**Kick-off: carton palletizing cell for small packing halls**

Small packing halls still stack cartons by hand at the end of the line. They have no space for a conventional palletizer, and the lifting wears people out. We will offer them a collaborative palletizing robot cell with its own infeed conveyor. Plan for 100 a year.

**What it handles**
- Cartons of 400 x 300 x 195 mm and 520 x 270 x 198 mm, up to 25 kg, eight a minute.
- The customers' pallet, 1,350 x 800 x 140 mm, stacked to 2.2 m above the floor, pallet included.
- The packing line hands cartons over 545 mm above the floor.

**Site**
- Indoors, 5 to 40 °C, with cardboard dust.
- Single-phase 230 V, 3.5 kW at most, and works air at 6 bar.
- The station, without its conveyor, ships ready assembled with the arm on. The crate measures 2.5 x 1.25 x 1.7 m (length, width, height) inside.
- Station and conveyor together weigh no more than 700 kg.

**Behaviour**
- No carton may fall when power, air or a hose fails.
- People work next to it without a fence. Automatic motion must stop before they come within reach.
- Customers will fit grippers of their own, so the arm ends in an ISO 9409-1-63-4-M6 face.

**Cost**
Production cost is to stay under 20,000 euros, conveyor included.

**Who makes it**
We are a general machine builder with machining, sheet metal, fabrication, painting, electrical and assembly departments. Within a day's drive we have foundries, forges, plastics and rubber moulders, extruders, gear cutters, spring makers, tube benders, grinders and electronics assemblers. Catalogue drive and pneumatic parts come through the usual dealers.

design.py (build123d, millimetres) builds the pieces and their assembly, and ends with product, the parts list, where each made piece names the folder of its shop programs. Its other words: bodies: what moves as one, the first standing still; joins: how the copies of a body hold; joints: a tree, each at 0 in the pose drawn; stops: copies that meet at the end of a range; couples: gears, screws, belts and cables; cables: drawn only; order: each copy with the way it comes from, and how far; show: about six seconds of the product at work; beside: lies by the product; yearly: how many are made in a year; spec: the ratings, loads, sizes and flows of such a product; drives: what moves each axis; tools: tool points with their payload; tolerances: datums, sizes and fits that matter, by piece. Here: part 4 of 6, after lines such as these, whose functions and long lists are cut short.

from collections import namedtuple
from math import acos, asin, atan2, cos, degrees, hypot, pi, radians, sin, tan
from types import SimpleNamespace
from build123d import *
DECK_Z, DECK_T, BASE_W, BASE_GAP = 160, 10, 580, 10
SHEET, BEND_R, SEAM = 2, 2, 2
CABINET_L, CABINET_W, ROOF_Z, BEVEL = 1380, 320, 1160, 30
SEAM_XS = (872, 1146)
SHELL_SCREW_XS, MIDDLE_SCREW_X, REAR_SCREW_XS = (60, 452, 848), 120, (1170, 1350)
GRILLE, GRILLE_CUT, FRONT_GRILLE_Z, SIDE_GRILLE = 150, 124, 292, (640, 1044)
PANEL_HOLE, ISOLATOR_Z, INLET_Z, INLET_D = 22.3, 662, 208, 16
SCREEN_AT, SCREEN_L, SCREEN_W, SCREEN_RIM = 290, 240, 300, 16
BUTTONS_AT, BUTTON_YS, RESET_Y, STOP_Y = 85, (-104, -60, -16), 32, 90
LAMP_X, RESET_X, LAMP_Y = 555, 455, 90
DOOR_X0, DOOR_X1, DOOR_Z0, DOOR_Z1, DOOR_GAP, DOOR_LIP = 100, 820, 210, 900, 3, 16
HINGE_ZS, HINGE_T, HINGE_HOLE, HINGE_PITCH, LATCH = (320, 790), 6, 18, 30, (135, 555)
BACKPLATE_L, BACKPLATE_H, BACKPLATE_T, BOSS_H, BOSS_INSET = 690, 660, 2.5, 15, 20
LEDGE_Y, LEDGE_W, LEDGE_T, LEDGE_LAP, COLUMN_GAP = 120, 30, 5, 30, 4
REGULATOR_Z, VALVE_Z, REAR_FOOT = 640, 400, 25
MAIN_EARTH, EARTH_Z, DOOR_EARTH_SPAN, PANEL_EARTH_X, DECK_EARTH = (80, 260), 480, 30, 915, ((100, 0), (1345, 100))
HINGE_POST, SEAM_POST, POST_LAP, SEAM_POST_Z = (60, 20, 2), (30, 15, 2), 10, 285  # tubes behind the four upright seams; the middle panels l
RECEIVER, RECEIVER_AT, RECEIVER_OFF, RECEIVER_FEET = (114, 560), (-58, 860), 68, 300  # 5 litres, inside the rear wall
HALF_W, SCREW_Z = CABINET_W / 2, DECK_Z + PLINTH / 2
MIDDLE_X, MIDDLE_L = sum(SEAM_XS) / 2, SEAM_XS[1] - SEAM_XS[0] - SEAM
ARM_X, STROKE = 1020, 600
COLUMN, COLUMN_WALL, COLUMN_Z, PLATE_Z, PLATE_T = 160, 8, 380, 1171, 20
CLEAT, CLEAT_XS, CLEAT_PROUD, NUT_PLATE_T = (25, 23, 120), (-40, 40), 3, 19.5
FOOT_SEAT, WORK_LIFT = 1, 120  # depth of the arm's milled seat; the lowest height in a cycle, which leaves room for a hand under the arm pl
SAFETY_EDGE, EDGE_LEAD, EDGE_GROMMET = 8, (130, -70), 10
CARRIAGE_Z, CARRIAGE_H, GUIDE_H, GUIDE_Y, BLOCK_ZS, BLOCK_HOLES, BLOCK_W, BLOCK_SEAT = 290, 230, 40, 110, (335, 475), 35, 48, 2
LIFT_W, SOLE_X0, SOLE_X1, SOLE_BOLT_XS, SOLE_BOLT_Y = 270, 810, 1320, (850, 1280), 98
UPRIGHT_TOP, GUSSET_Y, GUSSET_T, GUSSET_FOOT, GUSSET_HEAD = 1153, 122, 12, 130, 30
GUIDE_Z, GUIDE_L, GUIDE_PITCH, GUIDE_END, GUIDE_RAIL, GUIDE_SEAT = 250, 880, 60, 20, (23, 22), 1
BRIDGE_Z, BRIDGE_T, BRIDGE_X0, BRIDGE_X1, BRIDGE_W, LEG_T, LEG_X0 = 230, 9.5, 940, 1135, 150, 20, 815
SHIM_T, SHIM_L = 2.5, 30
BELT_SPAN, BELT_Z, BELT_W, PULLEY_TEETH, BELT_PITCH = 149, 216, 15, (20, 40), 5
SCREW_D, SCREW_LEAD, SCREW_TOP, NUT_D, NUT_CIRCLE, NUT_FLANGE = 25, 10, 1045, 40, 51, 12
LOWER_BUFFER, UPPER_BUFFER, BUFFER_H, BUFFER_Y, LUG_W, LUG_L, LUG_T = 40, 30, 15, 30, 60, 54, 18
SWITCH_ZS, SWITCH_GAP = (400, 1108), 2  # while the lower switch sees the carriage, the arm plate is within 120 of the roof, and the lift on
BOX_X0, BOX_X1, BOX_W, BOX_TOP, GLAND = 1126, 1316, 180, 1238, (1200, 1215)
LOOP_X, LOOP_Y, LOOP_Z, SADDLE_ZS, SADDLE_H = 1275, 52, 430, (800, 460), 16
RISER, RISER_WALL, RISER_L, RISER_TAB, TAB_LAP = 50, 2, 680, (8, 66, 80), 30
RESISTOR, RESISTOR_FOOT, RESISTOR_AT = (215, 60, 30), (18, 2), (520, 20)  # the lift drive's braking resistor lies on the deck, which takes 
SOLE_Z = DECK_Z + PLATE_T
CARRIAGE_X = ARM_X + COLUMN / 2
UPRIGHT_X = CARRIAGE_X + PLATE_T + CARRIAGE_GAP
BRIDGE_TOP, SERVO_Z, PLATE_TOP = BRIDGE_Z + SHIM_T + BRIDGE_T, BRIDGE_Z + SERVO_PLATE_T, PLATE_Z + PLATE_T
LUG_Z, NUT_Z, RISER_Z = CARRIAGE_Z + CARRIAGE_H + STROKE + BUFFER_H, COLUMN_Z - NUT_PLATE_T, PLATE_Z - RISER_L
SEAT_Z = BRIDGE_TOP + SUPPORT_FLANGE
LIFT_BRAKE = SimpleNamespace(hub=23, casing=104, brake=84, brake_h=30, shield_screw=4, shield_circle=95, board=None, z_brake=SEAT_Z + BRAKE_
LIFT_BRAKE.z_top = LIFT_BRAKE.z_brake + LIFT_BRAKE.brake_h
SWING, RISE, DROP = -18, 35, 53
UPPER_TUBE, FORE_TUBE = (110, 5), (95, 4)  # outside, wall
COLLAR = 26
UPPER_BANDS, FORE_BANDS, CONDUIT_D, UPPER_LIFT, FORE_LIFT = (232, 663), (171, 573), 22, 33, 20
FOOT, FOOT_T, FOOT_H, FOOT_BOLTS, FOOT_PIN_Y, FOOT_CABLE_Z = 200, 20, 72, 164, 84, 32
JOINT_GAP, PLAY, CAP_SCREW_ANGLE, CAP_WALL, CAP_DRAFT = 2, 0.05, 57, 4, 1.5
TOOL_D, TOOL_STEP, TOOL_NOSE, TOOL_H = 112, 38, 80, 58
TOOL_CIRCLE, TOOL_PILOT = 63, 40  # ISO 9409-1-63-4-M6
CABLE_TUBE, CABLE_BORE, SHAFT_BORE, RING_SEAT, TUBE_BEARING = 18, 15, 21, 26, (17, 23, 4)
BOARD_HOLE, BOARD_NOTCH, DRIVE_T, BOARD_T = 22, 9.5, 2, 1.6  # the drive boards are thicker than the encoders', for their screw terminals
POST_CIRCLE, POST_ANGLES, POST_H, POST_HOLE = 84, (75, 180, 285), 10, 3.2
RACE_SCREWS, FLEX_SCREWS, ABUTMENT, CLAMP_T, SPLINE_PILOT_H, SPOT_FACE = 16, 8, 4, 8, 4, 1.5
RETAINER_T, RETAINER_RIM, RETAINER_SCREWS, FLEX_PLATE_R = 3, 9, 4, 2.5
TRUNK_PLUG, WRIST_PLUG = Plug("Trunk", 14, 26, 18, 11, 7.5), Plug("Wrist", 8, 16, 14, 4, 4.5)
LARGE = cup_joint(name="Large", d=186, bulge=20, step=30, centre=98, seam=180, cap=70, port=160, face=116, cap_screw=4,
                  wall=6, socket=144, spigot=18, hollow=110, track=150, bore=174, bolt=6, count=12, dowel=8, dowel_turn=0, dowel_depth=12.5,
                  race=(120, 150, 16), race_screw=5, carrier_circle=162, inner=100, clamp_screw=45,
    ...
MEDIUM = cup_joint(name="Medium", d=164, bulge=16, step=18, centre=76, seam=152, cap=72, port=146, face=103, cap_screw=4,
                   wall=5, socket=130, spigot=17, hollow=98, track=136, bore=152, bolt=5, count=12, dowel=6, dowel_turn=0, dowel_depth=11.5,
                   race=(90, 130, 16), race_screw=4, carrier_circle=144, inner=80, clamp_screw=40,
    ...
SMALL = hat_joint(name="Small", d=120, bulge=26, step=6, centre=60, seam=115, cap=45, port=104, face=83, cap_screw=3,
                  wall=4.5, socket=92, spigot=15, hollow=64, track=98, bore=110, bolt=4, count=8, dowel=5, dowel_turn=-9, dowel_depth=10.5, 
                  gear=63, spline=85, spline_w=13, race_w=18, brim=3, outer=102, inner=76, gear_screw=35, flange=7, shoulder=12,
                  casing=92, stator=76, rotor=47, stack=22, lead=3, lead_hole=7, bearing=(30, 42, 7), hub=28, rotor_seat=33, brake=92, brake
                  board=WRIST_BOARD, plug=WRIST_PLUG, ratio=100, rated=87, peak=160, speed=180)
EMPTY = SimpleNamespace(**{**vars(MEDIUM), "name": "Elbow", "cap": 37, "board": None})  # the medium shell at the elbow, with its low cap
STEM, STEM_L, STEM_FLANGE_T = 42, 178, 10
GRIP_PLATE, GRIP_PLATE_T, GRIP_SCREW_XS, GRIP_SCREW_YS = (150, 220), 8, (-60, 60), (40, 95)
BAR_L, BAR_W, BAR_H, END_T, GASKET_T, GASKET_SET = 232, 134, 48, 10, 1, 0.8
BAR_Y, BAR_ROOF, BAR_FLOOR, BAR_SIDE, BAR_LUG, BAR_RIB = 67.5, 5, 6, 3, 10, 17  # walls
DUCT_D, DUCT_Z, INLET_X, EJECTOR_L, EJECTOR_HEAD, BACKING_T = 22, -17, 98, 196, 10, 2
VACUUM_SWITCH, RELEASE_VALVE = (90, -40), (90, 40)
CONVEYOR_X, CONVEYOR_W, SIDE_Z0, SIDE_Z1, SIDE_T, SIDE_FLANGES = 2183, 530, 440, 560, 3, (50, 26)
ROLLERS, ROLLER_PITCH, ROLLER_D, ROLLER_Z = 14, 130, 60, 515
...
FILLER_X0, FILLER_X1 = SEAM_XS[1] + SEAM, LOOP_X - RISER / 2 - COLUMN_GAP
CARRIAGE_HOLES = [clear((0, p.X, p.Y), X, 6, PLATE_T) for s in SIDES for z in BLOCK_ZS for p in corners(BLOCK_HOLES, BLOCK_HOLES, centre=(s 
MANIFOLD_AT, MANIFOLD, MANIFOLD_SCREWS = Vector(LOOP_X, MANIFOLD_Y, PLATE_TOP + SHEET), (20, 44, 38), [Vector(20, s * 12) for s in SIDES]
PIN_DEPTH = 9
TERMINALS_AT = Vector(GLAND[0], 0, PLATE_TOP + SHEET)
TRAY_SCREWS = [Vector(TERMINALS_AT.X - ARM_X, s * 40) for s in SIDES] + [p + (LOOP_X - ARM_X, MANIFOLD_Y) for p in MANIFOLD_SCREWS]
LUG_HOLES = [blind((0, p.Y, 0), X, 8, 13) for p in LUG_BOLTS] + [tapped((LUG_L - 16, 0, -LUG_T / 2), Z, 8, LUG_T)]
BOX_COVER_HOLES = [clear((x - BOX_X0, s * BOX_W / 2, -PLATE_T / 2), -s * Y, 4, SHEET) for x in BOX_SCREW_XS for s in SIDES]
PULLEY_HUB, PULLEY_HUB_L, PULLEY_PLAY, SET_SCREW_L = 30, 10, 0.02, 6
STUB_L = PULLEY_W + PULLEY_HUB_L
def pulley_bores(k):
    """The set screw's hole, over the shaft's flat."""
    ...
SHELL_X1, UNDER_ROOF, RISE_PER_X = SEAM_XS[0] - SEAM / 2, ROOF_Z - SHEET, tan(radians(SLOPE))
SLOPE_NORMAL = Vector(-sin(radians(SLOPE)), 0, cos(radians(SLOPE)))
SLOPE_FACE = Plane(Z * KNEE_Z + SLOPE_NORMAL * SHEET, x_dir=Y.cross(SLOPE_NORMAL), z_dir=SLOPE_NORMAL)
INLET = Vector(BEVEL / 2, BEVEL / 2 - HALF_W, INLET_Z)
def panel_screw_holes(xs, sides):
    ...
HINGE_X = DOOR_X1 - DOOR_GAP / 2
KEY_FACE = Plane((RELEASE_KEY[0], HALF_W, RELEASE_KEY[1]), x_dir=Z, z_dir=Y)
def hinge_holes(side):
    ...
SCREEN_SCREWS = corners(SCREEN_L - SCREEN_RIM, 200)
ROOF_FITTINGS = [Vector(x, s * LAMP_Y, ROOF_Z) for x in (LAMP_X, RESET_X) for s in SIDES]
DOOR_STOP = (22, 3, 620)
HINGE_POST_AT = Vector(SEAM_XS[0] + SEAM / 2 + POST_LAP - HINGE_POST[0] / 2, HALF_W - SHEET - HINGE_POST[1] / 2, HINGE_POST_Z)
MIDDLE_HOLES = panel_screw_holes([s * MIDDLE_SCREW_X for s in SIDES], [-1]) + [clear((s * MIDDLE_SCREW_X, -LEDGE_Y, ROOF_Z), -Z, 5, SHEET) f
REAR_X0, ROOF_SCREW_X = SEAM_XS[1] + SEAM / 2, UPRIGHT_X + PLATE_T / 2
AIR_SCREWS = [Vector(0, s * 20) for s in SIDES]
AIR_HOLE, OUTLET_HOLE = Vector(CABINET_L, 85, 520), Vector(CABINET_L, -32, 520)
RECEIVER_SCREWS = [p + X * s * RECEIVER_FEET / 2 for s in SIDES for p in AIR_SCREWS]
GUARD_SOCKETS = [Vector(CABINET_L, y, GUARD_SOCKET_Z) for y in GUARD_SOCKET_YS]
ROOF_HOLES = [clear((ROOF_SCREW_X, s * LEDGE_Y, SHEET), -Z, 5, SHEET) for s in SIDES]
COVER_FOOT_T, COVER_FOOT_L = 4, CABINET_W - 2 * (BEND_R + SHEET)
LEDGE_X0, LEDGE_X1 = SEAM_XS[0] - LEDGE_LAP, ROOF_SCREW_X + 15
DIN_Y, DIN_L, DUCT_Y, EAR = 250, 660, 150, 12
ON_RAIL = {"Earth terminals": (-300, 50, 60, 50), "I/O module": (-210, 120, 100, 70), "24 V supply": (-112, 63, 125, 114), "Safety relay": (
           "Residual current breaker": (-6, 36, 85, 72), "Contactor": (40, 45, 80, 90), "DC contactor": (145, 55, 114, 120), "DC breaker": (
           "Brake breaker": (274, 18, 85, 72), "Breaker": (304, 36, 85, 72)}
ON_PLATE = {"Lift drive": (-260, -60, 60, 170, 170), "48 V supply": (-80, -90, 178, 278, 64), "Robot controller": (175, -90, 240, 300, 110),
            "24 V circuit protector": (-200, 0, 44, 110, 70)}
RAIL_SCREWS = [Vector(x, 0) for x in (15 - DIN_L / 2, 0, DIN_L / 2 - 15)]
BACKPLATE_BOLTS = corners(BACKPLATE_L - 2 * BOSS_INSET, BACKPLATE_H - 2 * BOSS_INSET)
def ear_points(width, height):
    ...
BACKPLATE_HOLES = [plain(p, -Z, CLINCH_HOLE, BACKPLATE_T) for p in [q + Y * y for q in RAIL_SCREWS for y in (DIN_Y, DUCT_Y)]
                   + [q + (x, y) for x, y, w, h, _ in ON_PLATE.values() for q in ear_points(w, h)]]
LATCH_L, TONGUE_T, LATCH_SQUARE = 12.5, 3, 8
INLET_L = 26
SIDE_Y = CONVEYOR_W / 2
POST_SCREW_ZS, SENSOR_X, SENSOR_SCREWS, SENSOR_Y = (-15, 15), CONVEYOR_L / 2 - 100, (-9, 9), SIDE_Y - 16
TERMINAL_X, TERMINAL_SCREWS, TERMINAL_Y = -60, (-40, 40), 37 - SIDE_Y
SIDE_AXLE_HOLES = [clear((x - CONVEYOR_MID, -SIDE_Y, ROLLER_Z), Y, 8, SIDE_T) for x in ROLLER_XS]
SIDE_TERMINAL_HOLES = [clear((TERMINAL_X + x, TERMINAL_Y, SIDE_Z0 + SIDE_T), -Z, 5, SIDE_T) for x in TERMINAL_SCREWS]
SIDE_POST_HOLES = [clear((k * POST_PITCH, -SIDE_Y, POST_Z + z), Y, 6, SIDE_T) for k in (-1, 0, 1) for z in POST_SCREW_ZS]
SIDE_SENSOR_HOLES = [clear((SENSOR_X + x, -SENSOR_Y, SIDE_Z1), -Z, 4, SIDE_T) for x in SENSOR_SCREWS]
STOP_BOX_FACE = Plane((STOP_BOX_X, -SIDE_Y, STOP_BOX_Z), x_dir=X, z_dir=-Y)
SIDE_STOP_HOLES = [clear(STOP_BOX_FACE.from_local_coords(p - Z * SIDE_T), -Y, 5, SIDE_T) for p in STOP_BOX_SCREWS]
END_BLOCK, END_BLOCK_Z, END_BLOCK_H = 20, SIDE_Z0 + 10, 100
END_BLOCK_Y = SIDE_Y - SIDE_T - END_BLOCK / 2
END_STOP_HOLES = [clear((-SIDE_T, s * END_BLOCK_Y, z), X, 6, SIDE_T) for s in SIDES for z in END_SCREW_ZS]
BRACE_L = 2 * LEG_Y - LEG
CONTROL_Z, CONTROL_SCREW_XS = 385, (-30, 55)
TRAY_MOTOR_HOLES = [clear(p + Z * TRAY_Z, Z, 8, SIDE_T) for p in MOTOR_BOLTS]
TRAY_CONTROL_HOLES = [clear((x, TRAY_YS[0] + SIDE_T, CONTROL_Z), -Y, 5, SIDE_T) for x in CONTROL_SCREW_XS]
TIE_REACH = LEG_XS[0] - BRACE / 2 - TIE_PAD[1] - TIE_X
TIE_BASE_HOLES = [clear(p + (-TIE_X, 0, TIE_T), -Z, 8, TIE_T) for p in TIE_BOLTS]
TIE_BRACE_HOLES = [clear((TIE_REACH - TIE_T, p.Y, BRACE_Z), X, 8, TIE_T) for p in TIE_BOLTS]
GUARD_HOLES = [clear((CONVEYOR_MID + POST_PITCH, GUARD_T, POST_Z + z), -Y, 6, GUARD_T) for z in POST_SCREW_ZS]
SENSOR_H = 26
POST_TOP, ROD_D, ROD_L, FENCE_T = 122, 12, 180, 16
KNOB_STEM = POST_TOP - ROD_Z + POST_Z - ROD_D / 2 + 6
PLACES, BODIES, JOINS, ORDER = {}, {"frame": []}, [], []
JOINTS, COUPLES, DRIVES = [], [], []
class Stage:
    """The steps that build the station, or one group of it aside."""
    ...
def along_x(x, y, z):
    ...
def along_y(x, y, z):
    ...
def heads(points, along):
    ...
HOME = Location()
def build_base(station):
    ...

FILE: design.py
def build_lift(station):
    stand, upright_at = Stage("upright with its gussets"), Pos(UPRIGHT_X, 0, 0)
    upright = stand.put("Lift upright", upright_at)
    gussets = [stand.put("Gusset", Pos(UPRIGHT_X + PLATE_T, s * GUSSET_Y, SOLE_Z), s * Y, 30, join="weld", to=[upright]) for s in SIDES]
    frame = Stage("lift frame")
    sole = frame.put("Lift sole", Pos(0, 0, DECK_Z))
    frame.take(stand, Z, 20)
    JOINS.extend([piece, sole, "weld"] for piece in (upright, *gussets))
    frame.put("Roof filler", along_x(FILLER_X0, LOOP_Y, UPRIGHT_TOP + 3), Z, 20, join="weld", to=[upright])
    for s in SIDES:
        frame.put("Bridge leg", along_x(LEG_X0, s * (BRIDGE_W - LEG_T) / 2, SOLE_Z + BRIDGE_LEG_H / 2), Z, 60, join="weld", to=[sole])
    station.take(frame, Z, 60)
    station.screw("cap", 16, 50, Pos(0, 0, SOLE_Z), heads(SOLE_BOLTS, -Z))
    for s in SIDES:
        rail = Pos(UPRIGHT_X + GUIDE_SEAT, s * GUIDE_Y, 0)
        _, *blocks = station.unit([("Lift rail", rail * Pos(0, 0, GUIDE_Z))] + [("Lift rail block", rail * Pos(0, 0, z), "column") for z in BLOCK_ZS], -X, 60)
        seats = heads([(9 - GUIDE_RAIL[1], 0, GUIDE_Z + z) for z in GUIDE_HOLE_ZS], X)
        station.screw("cap", 6, 25, rail, seats[5:])
        station.screw("cap", 6, 25, rail, seats[:5], aside={block: Z * STROKE / 2 for block in blocks})

    def fit_saddle(stage, face):
        stage.put("Cable saddle", face, face.z_dir, 20)
        stage.screw("cap", 6, 25, face.offset(SADDLE_H), heads(SADDLE_SCREWS, -Z))

    fit_saddle(station, Plane(SADDLE, x_dir=Z, z_dir=X))

    screw, axis = Stage("ball screw"), Pos(ARM_X, 0, 0)
    spindle, nut = screw.unit([("Ball screw", axis, "lift screw"), ("Ball nut", axis * Pos(0, 0, NUT_Z), "column")], None, 0)
    screw.put("Nut plate", axis * Pos(0, 0, NUT_Z), Z, SCREW_TOP - NUT_Z + 5, "column")
    screw.screw("cap", 6, 25, axis * Pos(0, 0, NUT_Z - NUT_FLANGE), heads(NUT_BOLTS, Z), "column")
    _, disc = screw.unit([("Lift brake", axis), ("Lift brake disc", axis, "lift screw")], -Z, LIFT_BRAKE.z_top - SOLE_Z)
    JOINS.append([disc, spindle, "press"])

    def fit_pulley(stage, k, piece, x, body):
        pulley = stage.put(piece, Pos(x, 0, BELT_Z), -Z, STUB_L + 5, body)
        stage.set_in("Set screw M5x6 with thread lock", Pos(x, 0, BELT_Z), [(h.at + h.along * (h.depth + PULLEY_PLAY - SET_SCREW_L), X) for h in pulley_bores(k)], 12, body)
        return pulley

    drive, support = Stage("screw on its bridge"), Pos(ARM_X, 0, BRIDGE_TOP)
    drive.put("Bridge", Pos(0, 0, BRIDGE_Z + SHIM_T))
    _, inner = drive.unit([("Screw bearing housing", support), ("Screw bearing inner ring", support, "lift screw")], Z, 30)
    drive.put("Brake seat", axis * Pos(0, 0, SEAT_Z), Z, 25)
    drive.screw("cap", 6, 35, axis * Pos(0, 0, SEAT_Z), BRAKE_SEAT_BOLTS, travel=50)
    buffers = drive.set_in("Lower buffer", Pos(0, 0, BRIDGE_TOP), [(p, Z) for p in BUFFER_POINTS], 20)
    drive.take(screw, Z, 90)
    drive.screw("cap", LIFT_BRAKE.shield_screw, 16, axis, heads(shield_points(LIFT_BRAKE, LIFT_BRAKE.z_brake + BRAKE_FLANGE), -Z), travel=120)
    JOINS.append([inner, spindle, "press"])  # and drawn against its shoulder by the unit's lock nut, which is drawn as part of the ring
    large = fit_pulley(drive, 1, "Screw pulley", ARM_X, "lift screw")
    station.step([station.copy("Bridge shim", Pos(p.X, p.Y, BRIDGE_Z) * Rot(0, 0, 180 * (p.Y > 0))) for p in BRIDGE_BOLTS], Z, 20)
    station.take(drive, Z, UPRIGHT_TOP)
    station.screw("cap", 8, 25, Pos(0, 0, BRIDGE_Z + SHIM_T), heads(BRIDGE_BOLTS, -Z))
    station.set_in("Limit switch", upright_at, [((PLATE_T, 0, z), X) for z in SWITCH_ZS], 70)

    motor, plate_at, servo_at = Stage("servo on its plate"), Pos(SERVO_X, 0, BRIDGE_Z), Pos(SERVO_X, 0, SERVO_Z)
    motor.put("Servo plate", plate_at)
    servo, shaft = motor.unit([("Lift servo", servo_at), ("Lift servo shaft", servo_at, "lift motor")], Z, 50)
    motor.screw("cap", 6, 16, servo_at * Pos(0, 0, 8), heads(SERVO_BOLTS, -Z))
    small = fit_pulley(motor, 0, "Motor pulley", SERVO_X, "lift motor")
    station.take(motor, Z, 60)
    belt = station.put("Timing belt", Pos(ARM_X, 0, BELT_Z), in_place="wound")  # endless: it goes under both pulleys and up, with the servo slid in
    station.screw("button", 8, 20, plate_at, heads(SERVO_SLOTS, -Z))

    weldment, carriage_at = Stage("column as milled", "column"), Pos(CARRIAGE_X, 0, 0)
    tube = weldment.put("Column", axis * Pos(0, 0, COLUMN_Z + CLEAT_PROUD))
    carriage = weldment.put("Carriage plate", carriage_at, X, 20, join="weld", to=[tube])
    top = weldment.put("Arm plate", axis * Pos(0, 0, PLATE_Z), Z, 20, join="weld", to=[tube])
    cleats = [along_x(ARM_X - CLEAT[2] / 2, s * CLEAT_Y, COLUMN_Z + CLEAT[1] / 2) for s in SIDES]
    for s, place in zip(SIDES, cleats):
        weldment.put("Column cleat", place, s * Y, 20, join="weld", to=[tube])
    # Rebates, cleats and the foot's seat are milled on this weldment. The riser would stand in the spindle's way: it is TIG-welded under the plate's tail afterwards.
    duct = Stage("riser with its tab", "column")
    riser = duct.put("Cable riser", Pos(LOOP_X, LOOP_Y, RISER_Z))
    duct.put("Riser tab", Pos(LOOP_X + (RISER + RISER_TAB[0]) / 2, LOOP_Y, TAB_Z), X, 20, join="weld", to=[riser])
    column = Stage("column with its riser", "column")
    column.take(weldment, Z, 20)
    column.take(duct, -Z, 20)
    JOINS.append([riser, top, "weld"])
    column.put("Safety edge", axis * Pos(0, 0, PLATE_Z), join="glue", to=[top], in_place="wound")
    fit_saddle(column, Plane((LOOP_X + RISER / 2, LOOP_Y, SADDLE_ZS[1]), x_dir=-Z, z_dir=-X))
    station.take(column, Z, UPRIGHT_TOP - CARRIAGE_Z + 10)
    station.screw("cap", 6, 25, carriage_at, CARRIAGE_HOLES, "column")
    for place in cleats:
        station.screw("cap", 8, 35, place, CLEAT_HOLES, "column")

    stop, lug_at = Stage("top stop"), Pos(UPRIGHT_X, 0, LUG_Z + LUG_T / 2) * Rot(0, 0, 180)
    stop.put("Stop lug", lug_at)
    upper, = stop.set_in("Upper buffer", lug_at, [(LUG_HOLES[-1].at, -Z)], 15)
    station.take(stop, Y, LIFT_W)
    station.screw("cap", 8, 30, upright_at, heads(LUG_BOLTS, -X))

    resistor_at = Plane((*RESISTOR_AT, DECK_Z))
    station.put("Braking resistor", resistor_at, Z, 40)
    station.screw("button", 5, 10, resistor_at.offset(RESISTOR_FOOT[1]), heads(RESISTOR_SCREWS, -Z))

    JOINTS.extend([{"name": "lift", "type": "slide", "on": "frame", "moves": "column", "at": [ARM_X, 0, COLUMN_Z], "axis": Z, "range": [0, STROKE]},
                   {"name": "lift screw", "type": "hinge", "on": "frame", "moves": "lift screw", "at": [ARM_X, 0, BRIDGE_TOP], "axis": Z},
                   {"name": "lift motor", "type": "hinge", "on": "frame", "moves": "lift motor", "at": [SERVO_X, 0, SERVO_Z], "axis": Z}])
    COUPLES.extend([{"follows": "lift screw", "drive": "lift", "ratio": -360 / SCREW_LEAD, "between": [spindle, nut], "unit": True},
                    {"follows": "lift motor", "drive": "lift screw", "between": [small, large], "belt": belt}])
    DRIVES.append({"joint": "lift", "by": [servo, shaft], "rated": 2500, "peak": 5000, "speed": 150, "brake": True})
    return [{"joint": "lift", "at": 0, "between": [carriage, buffers[0]]}, {"joint": "lift", "at": STROKE, "between": [carriage, upper]}]


BACKPLATE_FACE = Plane(((DOOR_X0 + DOOR_X1) / 2, SHEET + BOSS_H + BACKPLATE_T - HALF_W, (DOOR_Z0 + DOOR_Z1) / 2), x_dir=-X, z_dir=Y)
SIDE_GRILLE_FACE = Plane((SIDE_GRILLE[0], -HALF_W, SIDE_GRILLE[1]), x_dir=X, z_dir=-Y)
SCREEN_FACE = SLOPE_FACE.shift_origin(SLOPE_FACE.from_local_coords((SCREEN_AT, 0)))
ISOLATOR_FACE = Plane((0, 0, ISOLATOR_Z), x_dir=-Y, z_dir=-X)
REGULATOR_FACE, VALVE_FACE = Plane((CABINET_L, 0, REGULATOR_Z), x_dir=Z, z_dir=X), Plane((CABINET_L - SHEET, 0, VALVE_Z), x_dir=Z, z_dir=-X)
RECEIVER_FACE = Plane((CABINET_L - SHEET, *RECEIVER_AT), x_dir=Z, z_dir=-X)
INLET_FACE = Plane(INLET, x_dir=Z, z_dir=(-1, -1, 0))
CONVEYOR_EARTH_X = ROLLER_XS[DRIVEN_ROLLER + 2]


def inner_face(x, side, z=EARTH_Z):
    return Plane((x, side * (HALF_W - SHEET), z), x_dir=Z, z_dir=-side * Y)


# Each cabinet wall, door and panel has an earth stud of its own, as have base and conveyor
EARTH_STUDS = {"main": inner_face(MAIN_EARTH[0], -1, MAIN_EARTH[1]), "door": inner_face(HINGE_X - DOOR_EARTH_SPAN, 1), "rear cover": inner_face(DECK_EARTH[1][0], 1, MAIN_EARTH[1]),
               "wall -1": inner_face(HINGE_X + DOOR_EARTH_SPAN / 2, -1), "wall 1": inner_face(HINGE_X + DOOR_EARTH_SPAN, 1).offset(HINGE_POST[1]),
               **{f"panel {s}": inner_face(PANEL_EARTH_X, s) for s in SIDES},
               **{f"deck {k}": Plane((*p, DECK_Z)) for k, p in enumerate(DECK_EARTH)}, "conveyor": Plane((CONVEYOR_EARTH_X, TERMINAL_Y, SIDE_Z0 + SIDE_T))}


def earth_stud(stage, where, sheet):
    face = EARTH_STUDS[where]
    stage.put("Earth stud", face, face.z_dir, 20, join="weld", to=[sheet])


def panel_fitting(stage, piece, face, point):
    stage.set_in(piece, face, [(point, Z)], 45)
    stage.set_in("Panel nut", face, [(Vector(point) - Z * SHEET, -Z)], 45)


def screw_hinges(stage, side):
    """The door's leaves are bolted to its sheet, the wall's through sheet and post."""
    length, grip = (35, SHEET + HINGE_POST[1]) if side > 0 else (16, SHEET)
    stage.screw("sunk", 5, length, Pos(0, HINGE_T, 0), hinge_holes(side))
    stage.nuts(5, HOME, [h._replace(depth=grip) for h in hinge_holes(side)], -Y * 15)


def weld_seam_post(stage, seam, side, sheet):
    x = SEAM_XS[seam] + SIDES[seam] * (SEAM_POST[0] / 2 - POST_LAP - SEAM / 2)
    stage.put("Seam post", Pos(x, side * (HALF_W - SHEET - SEAM_POST[1] / 2), SEAM_POST_Z), -SIDES[seam] * X, 40, join="weld", to=[sheet])


def build_cabinet(station):
    shell = Stage("cabinet")
    wall = shell.put("Cabinet wall", HOME)
    far = shell.put("Door wall", HOME, Y, 20, join="weld", to=[wall])
    post = shell.put("Hinge post", Pos(HINGE_POST_AT), X, 70, join="weld", to=[far])
    weld_seam_post(shell, 0, -1, wall)
    top = shell.put("Cabinet top", HOME, Z, 300, join="weld", to=[wall, far])
    shell.put("Door stop", Pos(DOOR_X0 + 1, HALF_W - SHEET - DOOR_STOP[1] / 2, LATCH[1] - DOOR_STOP[2] / 2), path=[-Y * 5, X * 40, Y * 40], join="weld", to=[far])
    for s in SIDES:
        shell.put("Roof ledge", along_x(LEDGE_X0, s * LEDGE_Y, UNDER_ROOF - LEDGE_T / 2), X, LEDGE_LAP + 10, join="weld", to=[top])
    JOINS.extend([boss, wall, "weld"] for boss in shell.set_in("Backplate boss", BACKPLATE_FACE, [(p - Z * (BOSS_H + BACKPLATE_T), Z) for p in BACKPLATE_BOLTS], CABINET_W + 10))
    JOINS.append([*shell.unit([("Touch panel", SCREEN_FACE), ("Touch panel glass", SCREEN_FACE)], SLOPE_NORMAL, 50), "glue"])
    shell.screw("button", 4, 8, SCREEN_FACE, heads([p - Z * SHEET for p in SCREEN_SCREWS], Z))
    for y in BUTTON_YS:
        panel_fitting(shell, "Push button", SLOPE_FACE, (BUTTONS_AT, y, 0))
    panel_fitting(shell, "Reset button", SLOPE_FACE, (BUTTONS_AT, RESET_Y, 0))
    panel_fitting(shell, "Emergency stop button", SLOPE_FACE, (BUTTONS_AT, STOP_Y, 0))
    panel_fitting(shell, "Brake release key", KEY_FACE, (0, 0, 0))
    for p in ROOF_FITTINGS:
        panel_fitting(shell, "Dome lamp" if p.X == LAMP_X else "Pallet button", HOME, p)
    isolator = shell.unit([("Isolator plate", ISOLATOR_FACE), ("Isolator handle", ISOLATOR_FACE, "isolator handle")], -X, 20)
    shell.put("Isolator switch", ISOLATOR_FACE.offset(-SHEET), X, SHELL_X1)
    shell.put("Filter grille", Plane((0, 0, FRONT_GRILLE_Z), x_dir=-Y, z_dir=-X), -X, 25, join="snap", to=[wall])
    grille, _ = shell.unit([("Fan grille", SIDE_GRILLE_FACE), ("Fan", SIDE_GRILLE_FACE)], -Y, 65)
    JOINS.append([grille, wall, "snap"])
    shell.put("Mains inlet", INLET_FACE, INLET_FACE.z_dir, INLET_L + 5)
    shell.set_in("Inlet nut", INLET_FACE, [(-Z * SHEET, -Z)], INLET_L + 5)
    for where, sheet in (("main", wall), ("wall -1", wall), ("wall 1", post)):
        earth_stud(shell, where, sheet)

    gear, face = Stage("switchgear"), BACKPLATE_FACE.location
    backplate = gear.put("Backplate", face)
    JOINS.extend([nut, backplate, "press"] for nut in gear.set_in("Clinch nut M5", face, [(h.at - Z * BACKPLATE_T, -Z) for h in BACKPLATE_HOLES], 5))
    rail = gear.put("DIN rail", face * Pos(0, DIN_Y, 0), Y, 20)
    gear.screw("button", 5, 8, face * Pos(0, DIN_Y, 1), heads(RAIL_SCREWS, -Z))
    gear.put("Wiring duct", face * Pos(0, DUCT_Y, 0), Y, 50)
    gear.screw("button", 5, 8, face * Pos(0, DUCT_Y, 2), heads(RAIL_SCREWS, -Z))
    for name, (x, width, *_) in ON_RAIL.items():
        for k in range(2 if name in ("Contactor", "DC contactor") else 1):
            gear.put(name, face * Pos(x + k * (width + 5), DIN_Y, 0), Y, 20, join="snap", to=[rail])
    for name, (x, y, width, height, depth) in ON_PLATE.items():
        gear.put(name, face * Pos(x, y, 0), Y, 180)
        gear.screw("button", 5, 10, face * Pos(x, y, 3), heads(ear_points(width, height), -Z))
    shell.take(gear, Y, CABINET_W + 10)
    shell.screw("cap", 6, 12, face, heads(BACKPLATE_BOLTS, -Z))

    door, latch_at = Stage("service door", "door"), Plane((LATCH[0], HALF_W, LATCH[1]), x_dir=-X, z_dir=Y)
    earth_stud(door, "door", door.put("Door", HOME))
    latch = door.unit([("Latch housing", latch_at), ("Latch insert", latch_at, "latch")], Y, 25)
    door.set_in("Panel nut", latch_at, [(-Z * SHEET, -Z)], 25)
    hinges = [door.unit([("Hinge wall leaf", Pos(HINGE_X, HALF_W + HINGE_T, z), "frame"), ("Hinge door leaf", Pos(HINGE_X, HALF_W + HINGE_T, z))], Y, 20) for z in HINGE_ZS]
    screw_hinges(door, -1)
    shell.take(door, Y, 30)
    screw_hinges(shell, 1)
    shell.put("Latch tongue", latch_at, body="latch", path=[-Y * 15, -Z * LATCH[1]])
    shell.step([shell.copy("Button screw M5x8 with thread lock", latch_at.offset(-LATCH_L - TONGUE_T).location * Rot(180, 0, 0), "latch")], path=[-Y * 15, -Z * LATCH[1]])
    station.take(shell, Z, ROOF_Z)
    station.screw("button", 5, 12, HOME, panel_screw_holes(SHELL_SCREW_XS, SIDES))

    rear = Stage("rear of cabinet")
    cover = rear.put("Rear cover", HOME)
    for s in SIDES:
        weld_seam_post(rear, 1, s, cover)
    rear.put("Rear roof", Pos(0, 0, UNDER_ROOF), Z, 20, join="weld", to=[cover])
    earth_stud(rear, "rear cover", cover)
    rear.put("Cover foot", along_y(CABINET_L + REAR_FOOT / 2, -COVER_FOOT_L / 2, DECK_Z + COVER_FOOT_T / 2), X, 20, join="weld", to=[cover])
    JOINS.extend([grommet, cover, "snap"] for grommet in rear.set_in("Grommet", HOME, [(AIR_HOLE, X), (OUTLET_HOLE, X)], 10))
    for piece, face in (("Filter regulator", REGULATOR_FACE), ("Solenoid valve", VALVE_FACE)):
        rear.put(piece, face, face.z_dir, 240)
        rear.screw("button", 5, 10, face.offset(-SHEET), heads(AIR_SCREWS, Z))
    rear.put("Air receiver", RECEIVER_FACE, -X, 250)
    rear.screw("button", 5, 10, RECEIVER_FACE.offset(-SHEET), heads(RECEIVER_SCREWS, Z))
    rear.set_in("Guard socket", HOME, [(p, X) for p in GUARD_SOCKETS], INLET_L + 5)
    rear.set_in("Inlet nut", HOME, [(p - X * SHEET, -X) for p in GUARD_SOCKETS], INLET_L + 5)
    station.take(rear, X, CABINET_L - REAR_X0 + POST_LAP + 10)
    station.screw("button", 5, 12, HOME, panel_screw_holes(REAR_SCREW_XS, SIDES))
    station.screw("button", 5, 16, Pos(0, 0, UNDER_ROOF), ROOF_HOLES)
    station.screw("button", 6, 12, Pos(0, 0, DECK_Z + COVER_FOOT_T), heads(REAR_FOOT_SCREWS, -Z))
    for s, piece in zip(SIDES, ("Near middle panel", "Far middle panel")):
        panel, place = Stage(piece.lower()), Pos(MIDDLE_X, 0, 0) * Rot(0, 0, 90 + 90 * s)
        earth_stud(panel, f"panel {s}", panel.put(piece, place))
        station.take(panel, s * Y, HALF_W + 10)
        station.screw("button", 5, 12, place, MIDDLE_HOLES[:2])
        station.screw("button", 5, 8, place, MIDDLE_HOLES[2:])

    JOINTS.extend([{"name": "door", "type": "hinge", "on": "frame", "moves": "door", "at": [HINGE_X, HALF_W + HINGE_T, HINGE_ZS[0]], "axis": -Z, "range": [0, 180], "after": {"latch": 90}},
                   {"name": "latch", "type": "hinge", "on": "door", "moves": "latch", "at": latch_at.origin, "axis": Y, "range": [0, 90], "holds_by": latch},
                   {"name": "isolator", "type": "hinge", "on": "frame", "moves": "isolator handle", "at": ISOLATOR_FACE.origin, "axis": -X, "range": [0, 90], "holds_by": isolator}])
    return [{"joint": "door", "at": 180, "between": hinges[0][::-1]}]


OUT, ASIDE = polar(1, SWING), polar(1, SWING + 90)
UP_ARM, DOWN_ARM = OUT * cos(radians(RISE)) + Z * sin(radians(RISE)), OUT * cos(radians(DROP)) - Z * sin(radians(DROP))
FOOT_AT = Plane((ARM_X, 0, PLATE_TOP - FOOT_SEAT))


def port_of(j, housing):
    return Plane(housing.location * port_plane(j).location)


def plugged(port, x_dir):
    """A housing whose output flange is plugged into that port."""
    return Plane(port.offset(JOINT_GAP).origin, x_dir=x_dir, z_dir=port.z_dir)


def carried(j, face, port_way, axis):
    """A housing whose port's face lies at that point."""
    return Plane(face - port_way * j.face - axis * j.centre, x_dir=port_way, z_dir=axis)


J1 = plugged(FOOT_AT.offset(FOOT_H), ASIDE)
J2 = plugged(port_of(LARGE, J1), UP_ARM)
J3 = carried(MEDIUM, port_of(LARGE, J2).origin + UP_ARM * (UPPER_TUBE_L + 2 * COLLAR), -UP_ARM, ASIDE)
ELBOW = carried(MEDIUM, J3.offset(-JOINT_GAP).origin, ASIDE, -DOWN_ARM)
J4 = carried(SMALL, ELBOW.origin + DOWN_ARM * (FORE_TUBE_L + 2 * COLLAR), -DOWN_ARM, -ASIDE)
J5 = carried(SMALL, J4.offset(-JOINT_GAP).origin, -ASIDE, -OUT)
J6 = carried(SMALL, J5.offset(-JOINT_GAP).origin, -OUT, Z)
TOOL_AT = Plane(J6.offset(-JOINT_GAP).origin, x_dir=OUT, z_dir=Z)
TOOL_FACE = TOOL_AT.offset(-TOOL_H)
BAR_TOP = TOOL_FACE.offset(-STEM_L - GRIP_PLATE_T)
FORE_ROOT = Plane(ELBOW.origin, x_dir=ASIDE, z_dir=DOWN_ARM)

# Each axis: its size, housing, the port that its output flange is clocked to, the bodies of housing and output, whether the housing is the part that moves, and its range from this pose.
# The ranges are each joint's own; the controller's safety zones keep the arm off itself and off the cabinet
Joint = namedtuple("Joint", "size housing mate inside output moving range")
AXES = {"J1": Joint(LARGE, J1, FOOT_AT, "shoulder", "column", True, (-180 - SWING, 180 - SWING)),
        "J2": Joint(LARGE, J2, port_of(LARGE, J1), "upper arm", "shoulder", True, (RISE - 270, RISE + 90)),
        "J3": Joint(MEDIUM, J3, port_of(MEDIUM, ELBOW), "upper arm", "forearm", False, (-160 - RISE - DROP, 160 - RISE - DROP)),
        "J4": Joint(SMALL, J4, port_of(SMALL, J5), "forearm", "wrist 1", False, (-180, 180)),
        "J5": Joint(SMALL, J5, port_of(SMALL, J6), "wrist 1", "wrist 2", False, (-180, 180)),
        "J6": Joint(SMALL, J6, TOOL_AT, "wrist 2", "tool", False, (-360, 360))}


HOUSINGS, BRAKES = {}, {}


def within(frame, origin, x_dir, z_dir):
    return Plane(frame.location * Plane(origin, x_dir=x_dir, z_dir=z_dir).location)


def port_plug(name):
    """The plug pair under a joint's cap, beside its brake: the socket hangs on the drive board, the plug on the lead that comes in by the side port."""
    j, at, *_ = AXES[name]
    return within(at, (j.casing / 2 + j.plug.lift, 0, j.z_strap + j.plug.length / 2), X, Z)


FOOT_PLUG, ELBOW_PLUG = within(FOOT_AT, (12, 0, FOOT_CABLE_Z), Z, X), within(ELBOW, (38, 0, MEDIUM.z_room + 23), Z, -X)


def mate_plugs(stage, plug, place, body, *path):
    """The pair is mated outside and laid into its place; path leads from there outward."""
    return stage.unit([(f"{plug.name} plug", place, body), (f"{plug.name} socket", place, body)], None, 0, path=list(path))[0]


def close_housing(stage, name, j, at, body):
    lid, rim = Stage(f"{name} cap", body), at.offset(j.seam + GASKET_SET)
    cap = lid.put(f"{j.name} cap", rim)
    lid.put(f"{j.name if j.board else MEDIUM.name} cap gasket", rim.offset(-GASKET_T), -at.z_dir, 10, join="glue", to=[cap])
    for tip in heat_posts(j):
        lid.put("Gap pad", rim.location * Pos(tip), -at.z_dir, 30, join="glue", to=[cap])
    stage.take(lid, at.z_dir, j.cap + 10)
    stage.screw("cap", j.cap_screw, CAP_SCREW_L, rim.offset(CAP_LUG), heads(cap_screw_points(j, 0), -Z), body, j.cap + 10)

def build_motor(name):
    """Rotor, stator, brake and the motor's encoder ring in their casing."""
    j, at, _, inside, *_ = AXES[name]
    size, back, turning, bearing = j.name, at.z_dir, f"{name} rotor", "6907" if j.bearing[0] == 35 else "6806"
    rotor = Stage(f"{name} rotor set", turning)
    shaft = rotor.put(f"{size} rotor shaft", at)
    rotor.put("Felt ring", at.offset(j.z_cam + 1), -back, 10, join="glue", to=[shaft])
    magnets = rotor.put(f"{size} rotor", at, back, j.z_top, join="glue", to=[shaft])

    def fit_bearing(stage, z, way):
        ring_in, _ = stage.unit([(f"Bearing {bearing} inner ring", at.offset(z), turning), (f"Bearing {bearing} outer ring", at.offset(z), inside)], way, 65)
        JOINS.append([ring_in, shaft, "press"])

    fit_bearing(rotor, j.z_rear, back)
    motor, retainer_at = Stage(f"{name} motor", inside), at.offset(j.z_front - RETAINER_T)
    casing = motor.put(f"{size} motor casing", at)
    stator = motor.put(f"{size} stator", at, back, j.stack + 20, join="glue", to=[casing])
    fit_bearing(motor, j.z_front, -back)
    motor.put(f"Bearing retainer {bearing}", retainer_at, -back, 10)
    motor.screw("sunk", 3, 10, retainer_at, retainer_holes(j.bearing))
    motor.take(rotor, back, j.z_shield)
    motor.put(f"Wave spring {bearing}", at.offset(j.z_brake - 3), back, 50)
    motor.put(f"{size} end shield", at, back, 55)
    BRAKES[name], disc = motor.unit([(f"{size} brake", at), (f"{size} brake disc", at, turning)], back, 45)
    JOINS.append([disc, shaft, "press"])
    motor.screw("cap", j.shield_screw, BRAKE_SCREW_L, at, heads(shield_points(j, j.z_brake + BRAKE_FLANGE), -Z))
    motor.put("Motor encoder ring", at.offset(j.z_top + 1.5), back, 10, turning, "glue", [shaft])
    JOINTS.append({"name": turning, "type": "hinge", "on": inside, "moves": turning, "at": at.offset(j.z_stator).origin, "axis": back})
    DRIVES.append({"joint": name, "by": [stator, magnets], "rated": j.rated, "peak": j.peak, "speed": j.speed, "brake": True})
    return motor, shaft


def fit_hat_gear(name, joint, motor, out):
    """The unit goes on the motor, both into the housing, and the output flange on the unit. Gives wave generator, fixed and turning spline, and cable tube."""
    j, at, _, _, output, *_ = AXES[name]
    size, back = j.name, at.z_dir
    cam, flexspline, _, _, spline = motor.unit([(f"{size} wave generator", at, f"{name} rotor"), (f"{size} flexspline", at), (f"{size} output bearing outer ring", at),
                                                (f"{size} output bearing inner ring", out, output), (f"{size} circular spline", out, output)], -back, j.z_seat)
    flange = Stage(f"{name} output", output)
    hub = flange.put(f"{size} output flange", out)
    tube = flange.put(f"{size} cable tube", out, back, 20, join="glue", to=[hub])
    HOUSINGS[name] = joint.put(f"{size} housing", at)
    joint.take(motor, -back, j.z_top + 15)
    joint.screw("cap", j.gear_bolt, j.gear_screw, at, heads(gear_points(j, j.z_race + 1), Z))
    joint.put(f"{size} lip seal", at, -back, 20, join="press", to=[HOUSINGS[name]])
    joint.take(flange, -back, j.z_board + 5)
    joint.screw("cap", j.bolt, j.gear_screw, out, output_face_holes(j)[j.count:], output)
    return cam, flexspline, spline, tube


def fit_cup_gear(name, joint, motor, out):
    """The gear is built standing on its output flange. The circular spline is meshed with the round flexspline in plain view; the wave generator goes in last,
    on its motor, which is turned slowly. The housing is lowered over both and screwed from the cap's side. Gives the same four."""
    j, at, _, _, output, *_ = AXES[name]
    size, back = j.name, at.z_dir
    hub = joint.put(f"{size} output flange", out, body=output)
    joint.put(f"{size} bearing carrier", at, back, 40)
    race, _ = joint.unit([(f"{size} output bearing inner ring", out, output), (f"{size} output bearing outer ring", at)], back, 35)
    JOINS.append([race, hub, "press"])
    joint.put(f"{size} clamp ring", out.offset(j.z_clamp), back, 15, output)
    joint.screw("cap", j.race_screw, j.clamp_screw, out, heads(circle(j.inner, RACE_SCREWS, -2), Z), output, j.clamp_screw + j.spigot + 5)
    flexspline = joint.put(f"{size} flexspline", out, back, 15, output)
    joint.put(f"{size} flexspline clamp plate", out, back, j.z_flange - j.z_boss, output)
    joint.screw("cap", *j.flex_screw, out, flex_plate_holes(j), output, j.z_flange)
    joint.put(f"{size} gear casing", at, back, j.z_flange - j.z_clamp + 5)
    joint.screw("cap", j.race_screw, CARRIER_SCREW_L, at, carrier_holes(j), travel=j.z_clamp + j.spigot + 15)
    spline = joint.put(f"{size} circular spline", at, back, j.spline_w + 10)
    tube = joint.put(f"{size} cable tube", out, back, j.z_flange, output, "glue", [hub])

    cam = motor.put(f"{size} wave generator", at, -back, 30, f"{name} rotor")
    joint.take(motor, back, j.z_board - j.z_cam + 5)
    HOUSINGS[name] = joint.put(f"{size} housing", at, back, j.z_board + 5)
    joint.screw("cap", j.gear_bolt, j.gear_screw, at, heads(gear_points(j, j.z_room - SPOT_FACE), -Z), travel=j.z_board - j.z_room + j.gear_screw)
    joint.put(f"{size} lip seal", at, -back, j.spigot + 15, join="press", to=[HOUSINGS[name]])
    return cam, spline, flexspline, tube


def build_joint(name):
    """One joint in its housing, from the rotor shaft to the drive board and its own leads; it stays open until they are plugged."""
    j, at, mate, inside, output, moving, reach = AXES[name]
    back, turning = at.z_dir, f"{name} rotor"
    on, moves = (output, inside) if moving else (inside, output)
    JOINTS.append({"name": name, "type": "hinge", "on": on, "moves": moves, "at": at.offset(j.z_race + j.race_w / 2).origin, "axis": back, "range": reach})
    motor, shaft = build_motor(name)
    joint = Stage(f"{name} joint", inside)
    cam, fixed, driven, tube = (fit_cup_gear if j.cup else fit_hat_gear)(name, joint, motor, Plane(at.origin, x_dir=mate.x_dir, z_dir=back))
    steady = at.offset(j.z_end - TUBE_BEARING[2])
    ring_in, _ = joint.unit([("Bearing 6703 inner ring", steady, output), ("Bearing 6703 outer ring", steady, turning)], back, 25)
    JOINS.extend([[cam, shaft, "press"], [ring_in, tube, "press"]])
    joint.set_in("Standoff", at, [(p, Z) for p in post_points(j.z_top)], 40)
    joint.put("Encoder head", at.offset(j.z_top + POST_H), back, 40)
    joint.set_in("Standoff", at, [(p, Z) for p in post_points(j.z_board - POST_H)], 40)
    joint.put("Output encoder ring", at.offset(j.z_end), back, 30, output)
    joint.set_in("Set screw M3x6 with thread lock", at.offset(j.z_end), [(h.at + h.along * (h.depth - SET_SCREW_L), X) for h in RING_BORES], 20, output)
    board = joint.put(j.board.name, at.offset(j.z_board), back, 30)
    joint.screw("cap", 3, 6, at, heads(post_points(j.z_board + DRIVE_T), -Z))
    # On the bench the leads are pushed straight up the open tube, lugs first, clamped, and made fast on the board; their plug hangs out of the output flange.
    joint.put(f"{'Trunk' if j is LARGE else 'Wrist'} lead clamp", at.offset(j.z_board), back, 30, join="snap", to=[board])
    ratio = -j.ratio if j.cup else j.ratio + 1
    COUPLES.append({"follows": turning, "drive": name, "ratio": -ratio if moving else ratio, "between": [cam, fixed if moving else driven], "unit": True})
    return joint


def build_link(name, root, tip, adapters):
    """A tube welded between two adapters; root and tip are the faces that these plug into. Its lead, with a plug at each end, is laid in while it is open."""
    link = Stage(f"{name} link", name)
    first = link.put(adapters[0], root)
    tube = link.put(f"{name.capitalize()} tube", root.offset(COLLAR), root.z_dir, 30, join="weld", to=[first])
    link.put(adapters[1], tip, root.z_dir, 30, join="weld", to=[tube])
    return link, tube


def band_places(root, start, distances, tube, lift):
    """The bands on a link, their x toward the conduit above it."""
    above = root.z_dir.cross(ASIDE)
    bands = [Plane(root.offset(d - start).origin, x_dir=above, z_dir=root.z_dir) for d in distances]
    return [(band, band.shift_origin(band.origin + above * (tube / 2 + lift))) for band in bands]


UPPER_BAND_PLACES = band_places(port_of(LARGE, J2), LARGE.face, UPPER_BANDS, UPPER_TUBE[0], UPPER_LIFT)
FORE_BAND_PLACES = band_places(FORE_ROOT, MEDIUM.centre, FORE_BANDS, FORE_TUBE[0], FORE_LIFT)


def plug_in(stage, group, name, way):
    """Passes the open port of the housing named, which the group brings, over the stage's plug, plugs the two together, and screws and pins them through the port's wall."""
    j, housing, _, body, *_ = AXES.get(name, (MEDIUM, ELBOW, None, "forearm"))
    stage.take(group, way, j.spigot + 15)
    stage.screw("sunk", j.bolt, j.port_screw, housing, port_holes(j), body)
    stage.dowel(j.port_dowel, housing, port_dowels(j), HOUSINGS[name], body)
    if name in AXES:
        past_the_board = [housing.x_dir * 2] * (j.board.flat >= j.casing / 2)
        plug = mate_plugs(stage, j.plug, port_plug(name), body, *past_the_board, housing.z_dir * 80)
        stage.put(f"{j.name} cable tie", housing.offset(j.z_strap), body=body, join="tie", to=[plug, BRAKES[name]], in_place="tied")
    else:
        mate_plugs(stage, WRIST_PLUG, ELBOW_PLUG, body, housing.z_dir * 70)


def build_junction_box(station):
    box_at, gland_at = Pos(BOX_X0, 0, PLATE_TOP), Plane((GLAND[0], -BOX_W / 2, GLAND[1]), x_dir=X, z_dir=-Y)
    floor = Stage("junction floor", "column")
    tray = floor.put("Junction tray", box_at)
    floor.put("Tray grommet", Plane((BOX_X0, 0, FOOT_AT.origin.Z + FOOT_CABLE_Z), z_dir=-X), -X, 10, join="snap", to=[tray])
    floor.put("Edge grommet", Pos(ARM_X + EDGE_LEAD[0], EDGE_LEAD[1], PLATE_TOP + SHEET), Z, 10, join="snap", to=[tray])
    floor.put("Entry seal", Pos(LOOP_X, LOOP_Y, PLATE_TOP + SHEET), Z, 10, join="snap", to=[tray])
    station.take(floor, Z, 70)
    station.put("Air manifold", Pos(MANIFOLD_AT), Z, 70, "column")
    station.put("Terminal block", Pos(TERMINALS_AT), Z, 70, "column")
    station.screw("cap", 5, 16, FOOT_AT.offset(FOOT_SEAT + SHEET + 4), heads(TRAY_SCREWS, -Z), "column")
    # With foot and box still open, the foot's leads go straight through gland and grommet to the terminal block; their socket stays in the foot.
    mate_plugs(station, TRUNK_PLUG, FOOT_PLUG, "column", Z * 70)
    cover = Stage("junction cover", "column")
    cover.put("Junction cover", box_at)
    cover.put("Conduit gland", gland_at, -Y, 20)
    cover.put("Gland nut", Plane(gland_at.offset(-SHEET).origin, x_dir=X, z_dir=Y), Y, 15)
    station.take(cover, Z, 90)
    station.screw("button", 4, 10, box_at, BOX_COVER_HOLES, "column")


def build_arm(station):
    joints = {name: build_joint(name) for name in AXES}
    upper, upper_tube = build_link("upper arm", port_of(LARGE, J2), port_of(MEDIUM, J3), ("Shoulder adapter", "Elbow adapter"))
    fore, fore_tube = build_link("forearm", FORE_ROOT, port_of(SMALL, J4), ("Forearm adapter", "Wrist adapter"))

    wrist = joints["J5"]
    plug_in(wrist, joints["J6"], "J6", OUT)
    nose = Stage("tool flange with its socket", "tool")
    flange = nose.put("Tool flange", TOOL_AT)
    nose.put("Tool socket", TOOL_AT.offset(TOOL_FLOOR), Z, 55)
    wrist.take(nose, -Z, 30)
    wrist.screw("sunk", SMALL.bolt, 20, TOOL_AT, TOOL_SIDE_HOLES, "tool")
    wrist.dowel(20, TOOL_AT, TOOL_DOWELS, flange, "tool")

    HOUSINGS["elbow"] = fore.put("Elbow housing", ELBOW, -DOWN_ARM, 30)
    fore.screw("sunk", MEDIUM.bolt, 16, ELBOW, elbow_holes())
    fore.dowel(16, ELBOW, elbow_dowels(), HOUSINGS["elbow"])
    plug_in(fore, joints["J4"], "J4", DOWN_ARM)
    plug_in(fore, wrist, "J5", ASIDE)

    plug_in(upper, joints["J2"], "J2", -UP_ARM)
    plug_in(upper, joints["J3"], "J3", UP_ARM)
    plug_in(upper, joints["J1"], "J1", -ASIDE)

    for pin in station.set_in("Dowel 8x16", FOOT_AT, [(p - Z * PIN_DEPTH, Z) for p in FOOT_PINS], 20, "column"):
        JOINS.append([pin, "Arm plate-1", "press"])
    foot = station.put("Arm foot", FOOT_AT, Z, 30, "column")
    station.screw("cap", 12, 40, FOOT_AT, FOOT_BOLT_HOLES, "column")
    station.put("Foot gland", within(FOOT_AT, FOOT_PORT.at, Z, X), X, 20, "column")
    build_junction_box(station)
    station.take(upper, Z, 30)  # J1's lead has a loop of slack, and is plugged while the arm hangs on the hoist
    station.screw("sunk", LARGE.bolt, 35, FOOT_AT, FOOT_SIDE_HOLES[:LARGE.count], "column")
    station.dowel(32, FOOT_AT, FOOT_DOWELS, foot, "column")
    plug_in(station, fore, "elbow", -ASIDE)
    for name, (j, at, _, inside, *_) in AXES.items():
        close_housing(station, name, j, at, inside)
    close_housing(station, "elbow", EMPTY, ELBOW, "forearm")
    for name, tube, places in (("upper arm", upper_tube, UPPER_BAND_PLACES), ("forearm", fore_tube, FORE_BAND_PLACES)):
        for band, holder in places:
            station.put(f"{name.capitalize()} band", band, body=name, join="clamp", to=[tube], in_place="opened")
            station.put(f"{name.capitalize()} conduit holder", holder, holder.x_dir, 30, name)


STEM_TUBE_AT = TOOL_FACE.offset(STEM_SEAM - STEM_L)
BAR_PLACES = [BAR_TOP.location * Pos(0, s * BAR_Y, 0) for s in SIDES]


def build_gripper(station):
    stem = Stage("stem", "tool")
    top = stem.put("Stem flange", TOOL_FACE)
    tube = stem.put("Stem tube", STEM_TUBE_AT, -Z, 20, join="weld", to=[top])
    stem.put("Stem foot", TOOL_FACE.offset(-STEM_L).location * Rot(180, 0, 0), -Z, 20, join="weld", to=[tube])
    JOINS.extend([grommet, tube, "snap"] for grommet in stem.set_in("Stem grommet", STEM_TUBE_AT, [(STEM_TUBE_HOLES[0].at, X)], 15))
    pin, = station.set_in("Dowel 6x14", TOOL_FACE, [(TOOL_PIN + Z * 7, -Z)], 15, "tool")
    JOINS.append([pin, "Tool flange-1", "press"])
    station.put("Tool plug", TOOL_AT.offset(TOOL_FLOOR - TOOL_SOCKET_L), -Z, 20, "tool")
    station.take(stem, -Z, TOOL_PLUG_L + 10)
    station.screw("cap", 6, 20, TOOL_FACE.offset(-STEM_FLANGE_T), heads(circle(TOOL_CIRCLE, 4, 0, 0.5), Z), "tool", STEM_L + 20)
    station.put("Gripper plate", BAR_TOP, -Z, 20, "tool")
    station.screw("sunk", 6, 16, BAR_TOP, GRIP_PLATE_HOLES[len(GRIP_SCREWS):], "tool")

    for side, place in zip(SIDES, BAR_PLACES):
        bar, cartridge = (Stage(f"{'near' if side < 0 else 'far'} {name}", "tool") for name in ("vacuum bar", "ejector"))
        duct = place * Plane((-BAR_L / 2, 0, DUCT_Z), x_dir=Z, z_dir=X).location
        cartridge.put("Ejector", duct)
        for z in O_RING_ZS:
            cartridge.put("O-ring", duct * Pos(0, 0, z), OUT, BAR_L)
        bar.put("Vacuum bar", place)
        bar.take(cartridge, -OUT, BAR_L + 10)
        for s, piece in ((-1, "Exhaust end plate"), (1, "Blind end plate")):
            end = place * Plane((s * BAR_L / 2, 0, 0), x_dir=s * Y, z_dir=s * X).location
            bar.put("Bar gasket", end, s * OUT, 15)
            end *= Pos(0, 0, GASKET_SET)
            if s < 0:
                bar.put("Backing plate", end, s * OUT, 15)
                end *= Pos(0, 0, BACKING_T)
            bar.put(piece, end, s * OUT, 15)
            bar.screw("button", 4, 20, end, END_HOLES)
        bar.step([bar.copy("Suction cup", place * Pos(p)) for p in CUP_POINTS], -Z, 15)
        bar.set_in("Air fitting", place, [((INLET_X, 0, 0), Z)], 15)
        bar.set_in("Vacuum switch", place, [((*VACUUM_SWITCH, 0), Z)], 15)
        bar.set_in("Release valve", place, [((*RELEASE_VALVE, 0), Z)], 15)
        station.take(bar, -Z, 40)
        screws = [station.copy("Cap screw M5x16", BAR_TOP.location * Pos(p + Z * GRIP_PLATE_T), "tool") for p in GRIP_SCREWS if p.Y * side > 0]
        station.step(screws, path=[Z * 30, ASIDE * side * BAR_W])


def build_conveyor(station):
    belt_line, places = Stage("conveyor"), [Pos(CONVEYOR_MID, 0, 0) * Rot(0, 0, 90 + 90 * s) for s in SIDES]
    tray_at = Pos(ROLLER_XS[DRIVEN_ROLLER], 0, 0)
    tray = belt_line.put("Motor tray", tray_at)
    sides = [belt_line.put("Conveyor side", place, s * Y, 60, join="weld", to=[tray]) for s, place in zip(SIDES, places)]
    earth_stud(belt_line, "conveyor", sides[0])
    for x in LEG_XS:
        legs = [belt_line.put("Conveyor leg", Pos(x, s * LEG_Y, LEG_Z + LEG_PLUG), s * Y, 60, join="weld", to=[side]) for s, side in zip(SIDES, sides)]
        belt_line.put("Brace", along_y(x, -BRACE_L / 2, BRACE_Z), X * (1 if x > CONVEYOR_MID else -1), 80, join="weld", to=legs)
        for s, leg in zip(SIDES, legs):
            belt_line.put("Leg plug", Pos(x, s * LEG_Y, LEG_Z), -Z, 20, join="weld", to=[leg])
    belt_line.put("Tie pad", along_y(TIE_X + TIE_REACH + TIE_PAD[1] / 2, -TIE_W / 2, BRACE_Z), -X, 40, join="weld", to=["Brace-1"])
    for s, side in zip(SIDES, sides):
        belt_line.put("End block", Pos(CONVEYOR_X + END_BLOCK / 2, s * END_BLOCK_Y, END_BLOCK_Z), -X, 30, join="weld", to=[side])
    belt_line.step([belt_line.copy("Levelling foot", Pos(x, s * LEG_Y, 0)) for x in LEG_XS for s in SIDES], -Z, 50)
    belt_line.put("Speed controller", tray_at * Pos(0, TRAY_YS[0], CONTROL_Z), -Y, 60)
    belt_line.screw("button", 5, 10, tray_at, TRAY_CONTROL_HOLES)
    belt_line.put("Terminal box", places[0] * Pos(TERMINAL_X, TERMINAL_Y, SIDE_Z0), -Y, 80)
    belt_line.screw("button", 5, 10, places[0], SIDE_TERMINAL_HOLES)
    for s, place in zip(SIDES, places):
        belt_line.put("Stop box", place * STOP_BOX_FACE.location, s * Y, 20)
        belt_line.screw("button", 5, 10, place, SIDE_STOP_HOLES, lock="nylon patch")  # these go in dry, as the box is polycarbonate
        belt_line.put("Emergency stop button", place * STOP_BOX_FACE.offset(STOP_BOX[2]).location, s * Y, 45)
    motor, pulley = belt_line.unit([("Conveyor gearmotor", tray_at * Pos(0, 0, MOTOR_Z)), ("Gearmotor pulley", along_y(ROLLER_XS[DRIVEN_ROLLER], 0, MOTOR_Z), "conveyor motor")], Z, 300)
    belt_line.screw("button", 8, 16, tray_at, TRAY_MOTOR_HOLES)
    JOINTS.append({"name": "conveyor", "type": "hinge", "on": "frame", "moves": "conveyor motor", "at": [ROLLER_XS[DRIVEN_ROLLER], GROOVE_YS[2] - 30, MOTOR_Z], "axis": -Y})
    DRIVES.append({"joint": "conveyor", "by": [motor, pulley], "rated": 15, "peak": 30, "speed": 600})  # at the pulley; it is stopped when the sensor sees a carton at the end stop

    rollers = []
    for k, x in enumerate(ROLLER_XS):
        name = f"roller {k + 1}"
        rollers.append(belt_line.unit([("Roller axle", along_y(x, 0, ROLLER_Z)), ("Roller", along_y(x, 0, ROLLER_Z), name)], X, CONVEYOR_X + CONVEYOR_L - x + ROLLER_D)[1])
        JOINTS.append({"name": name, "type": "hinge", "on": "frame", "moves": name, "at": [x, 0, ROLLER_Z], "axis": -Y})
    for place in places:
        belt_line.screw("button", 8, 16, place, SIDE_AXLE_HOLES)
    # The round belts are endless, and are looped over each roller before its axle is screwed in
    belt = belt_line.put("Drive belt", along_y(ROLLER_XS[DRIVEN_ROLLER], GROOVE_YS[2], (MOTOR_Z + ROLLER_Z) / 2), in_place="wound")
    COUPLES.append({"follows": f"roller {DRIVEN_ROLLER + 1}", "drive": "conveyor", "between": [rollers[DRIVEN_ROLLER], pulley], "belt": belt})
    for k in sorted(range(ROLLERS - 1), key=lambda k: abs(k + 0.5 - DRIVEN_ROLLER)):
        belt = belt_line.put("Roller belt", Plane((ROLLER_XS[k] + ROLLER_PITCH / 2, GROOVE_YS[k % 2], ROLLER_Z), x_dir=X, z_dir=Y), in_place="wound")
        follower, driver = (k, k + 1) if k < DRIVEN_ROLLER else (k + 1, k)
        COUPLES.append({"follows": f"roller {follower + 1}", "drive": f"roller {driver + 1}", "between": [rollers[follower], rollers[driver]], "belt": belt})

    belt_line.put("End stop", Pos(CONVEYOR_X, 0, 0), -X, 40)
    belt_line.screw("button", 6, 16, Pos(CONVEYOR_X, 0, 0), END_STOP_HOLES)
    sensor_at = places[1] * Pos(SENSOR_X, -SENSOR_Y, SIDE_Z1)
    belt_line.put("Carton sensor", sensor_at, Z, 60)
    belt_line.screw("cap", 4, 35, sensor_at, heads([(x, 0, SENSOR_H) for x in SENSOR_SCREWS], -Z))
    belt_line.nuts(4, places[1], SIDE_SENSOR_HOLES, -Z * 8, -Y * 35, Z * 150)
    belt_line.put("Infeed guard", Pos(0, SIDE_Y, 0), Y, 20)
    belt_line.screw("button", 6, 16, Pos(0, SIDE_Y, 0), GUARD_HOLES)
    belt_line.nuts(6, places[1], SIDE_POST_HOLES[:2], -Y * 35, Z * 150)
    for s, back in zip(SIDES, ("Near guide back", "Far guide back")):
        fence, post_xs = Stage(back.lower()), [CONVEYOR_MID + k * POST_PITCH for k in (-1, 0)]
        fence.unit([(back, Pos(0, s * FENCE_Y, ROD_Z)), ("Guide strip", Pos(0, s * FENCE_Y, ROD_Z) * Rot(90 - 90 * s, 0, 0))], None, 0)
        fence.set_in("Guide rod", HOME, [((x, s * (FENCE_Y + FENCE_T), ROD_Z), s * Y) for x in post_xs], 15)
        posts = [Pos(x, s * SIDE_Y, POST_Z) * Rot(0, 0, 90 - 90 * s) for x in post_xs]
        for place in posts:
            belt_line.put("Guide post", place, s * Y, 20)
            belt_line.screw("cap", 6, 20, place, heads([(0, 10, z) for z in POST_SCREW_ZS], -Y))
            belt_line.nuts(6, place, [clear((0, 0, z), -Y, 6, SIDE_T) for z in POST_SCREW_ZS], -s * Y * 35, Z * 150)
        belt_line.take(fence, -s * Y, ROD_L)
        for place in posts:
            belt_line.set_in("Star knob", place, [((0, POST_OUT, POST_TOP + 6), Z)], KNOB_STEM + 5)
    station.take(belt_line, X, 100)
    station.put("Conveyor tie", Pos(TIE_X, 0, 0), -X, 60)
    station.screw("button", 8, 12, Pos(TIE_X, 0, 0), TIE_BASE_HOLES)
    station.screw("button", 8, 12, Pos(TIE_X, 0, 0), TIE_BRACE_HOLES)


def lay_out_load(station):
    pallet = station.put("Pallet", Pos(*PALLET_AT, 0), -Y, 100)
    station.put("Carton", Pos(*CARTON_AT, PALLET[2]), Z, 100, join="rests", to=[pallet])
    lower = station.put("Long carton", Pos(*LONG_CARTON_AT, 0), -Y, 100)
    station.put("Long carton", Pos(*LONG_CARTON_AT, LONG_CARTON[2]), -Y, 100, join="rests", to=[lower])
    return [pallet, "Carton-1", lower, "Long carton-2"]


STATION = Stage("station")
build_base(STATION)
STOPS = build_lift(STATION) + build_cabinet(STATION)
build_arm(STATION)
build_gripper(STATION)
build_conveyor(STATION)
LOAD = lay_out_load(STATION)


def copies(name, piece):
    return [place * piece for place in PLACES[name]]
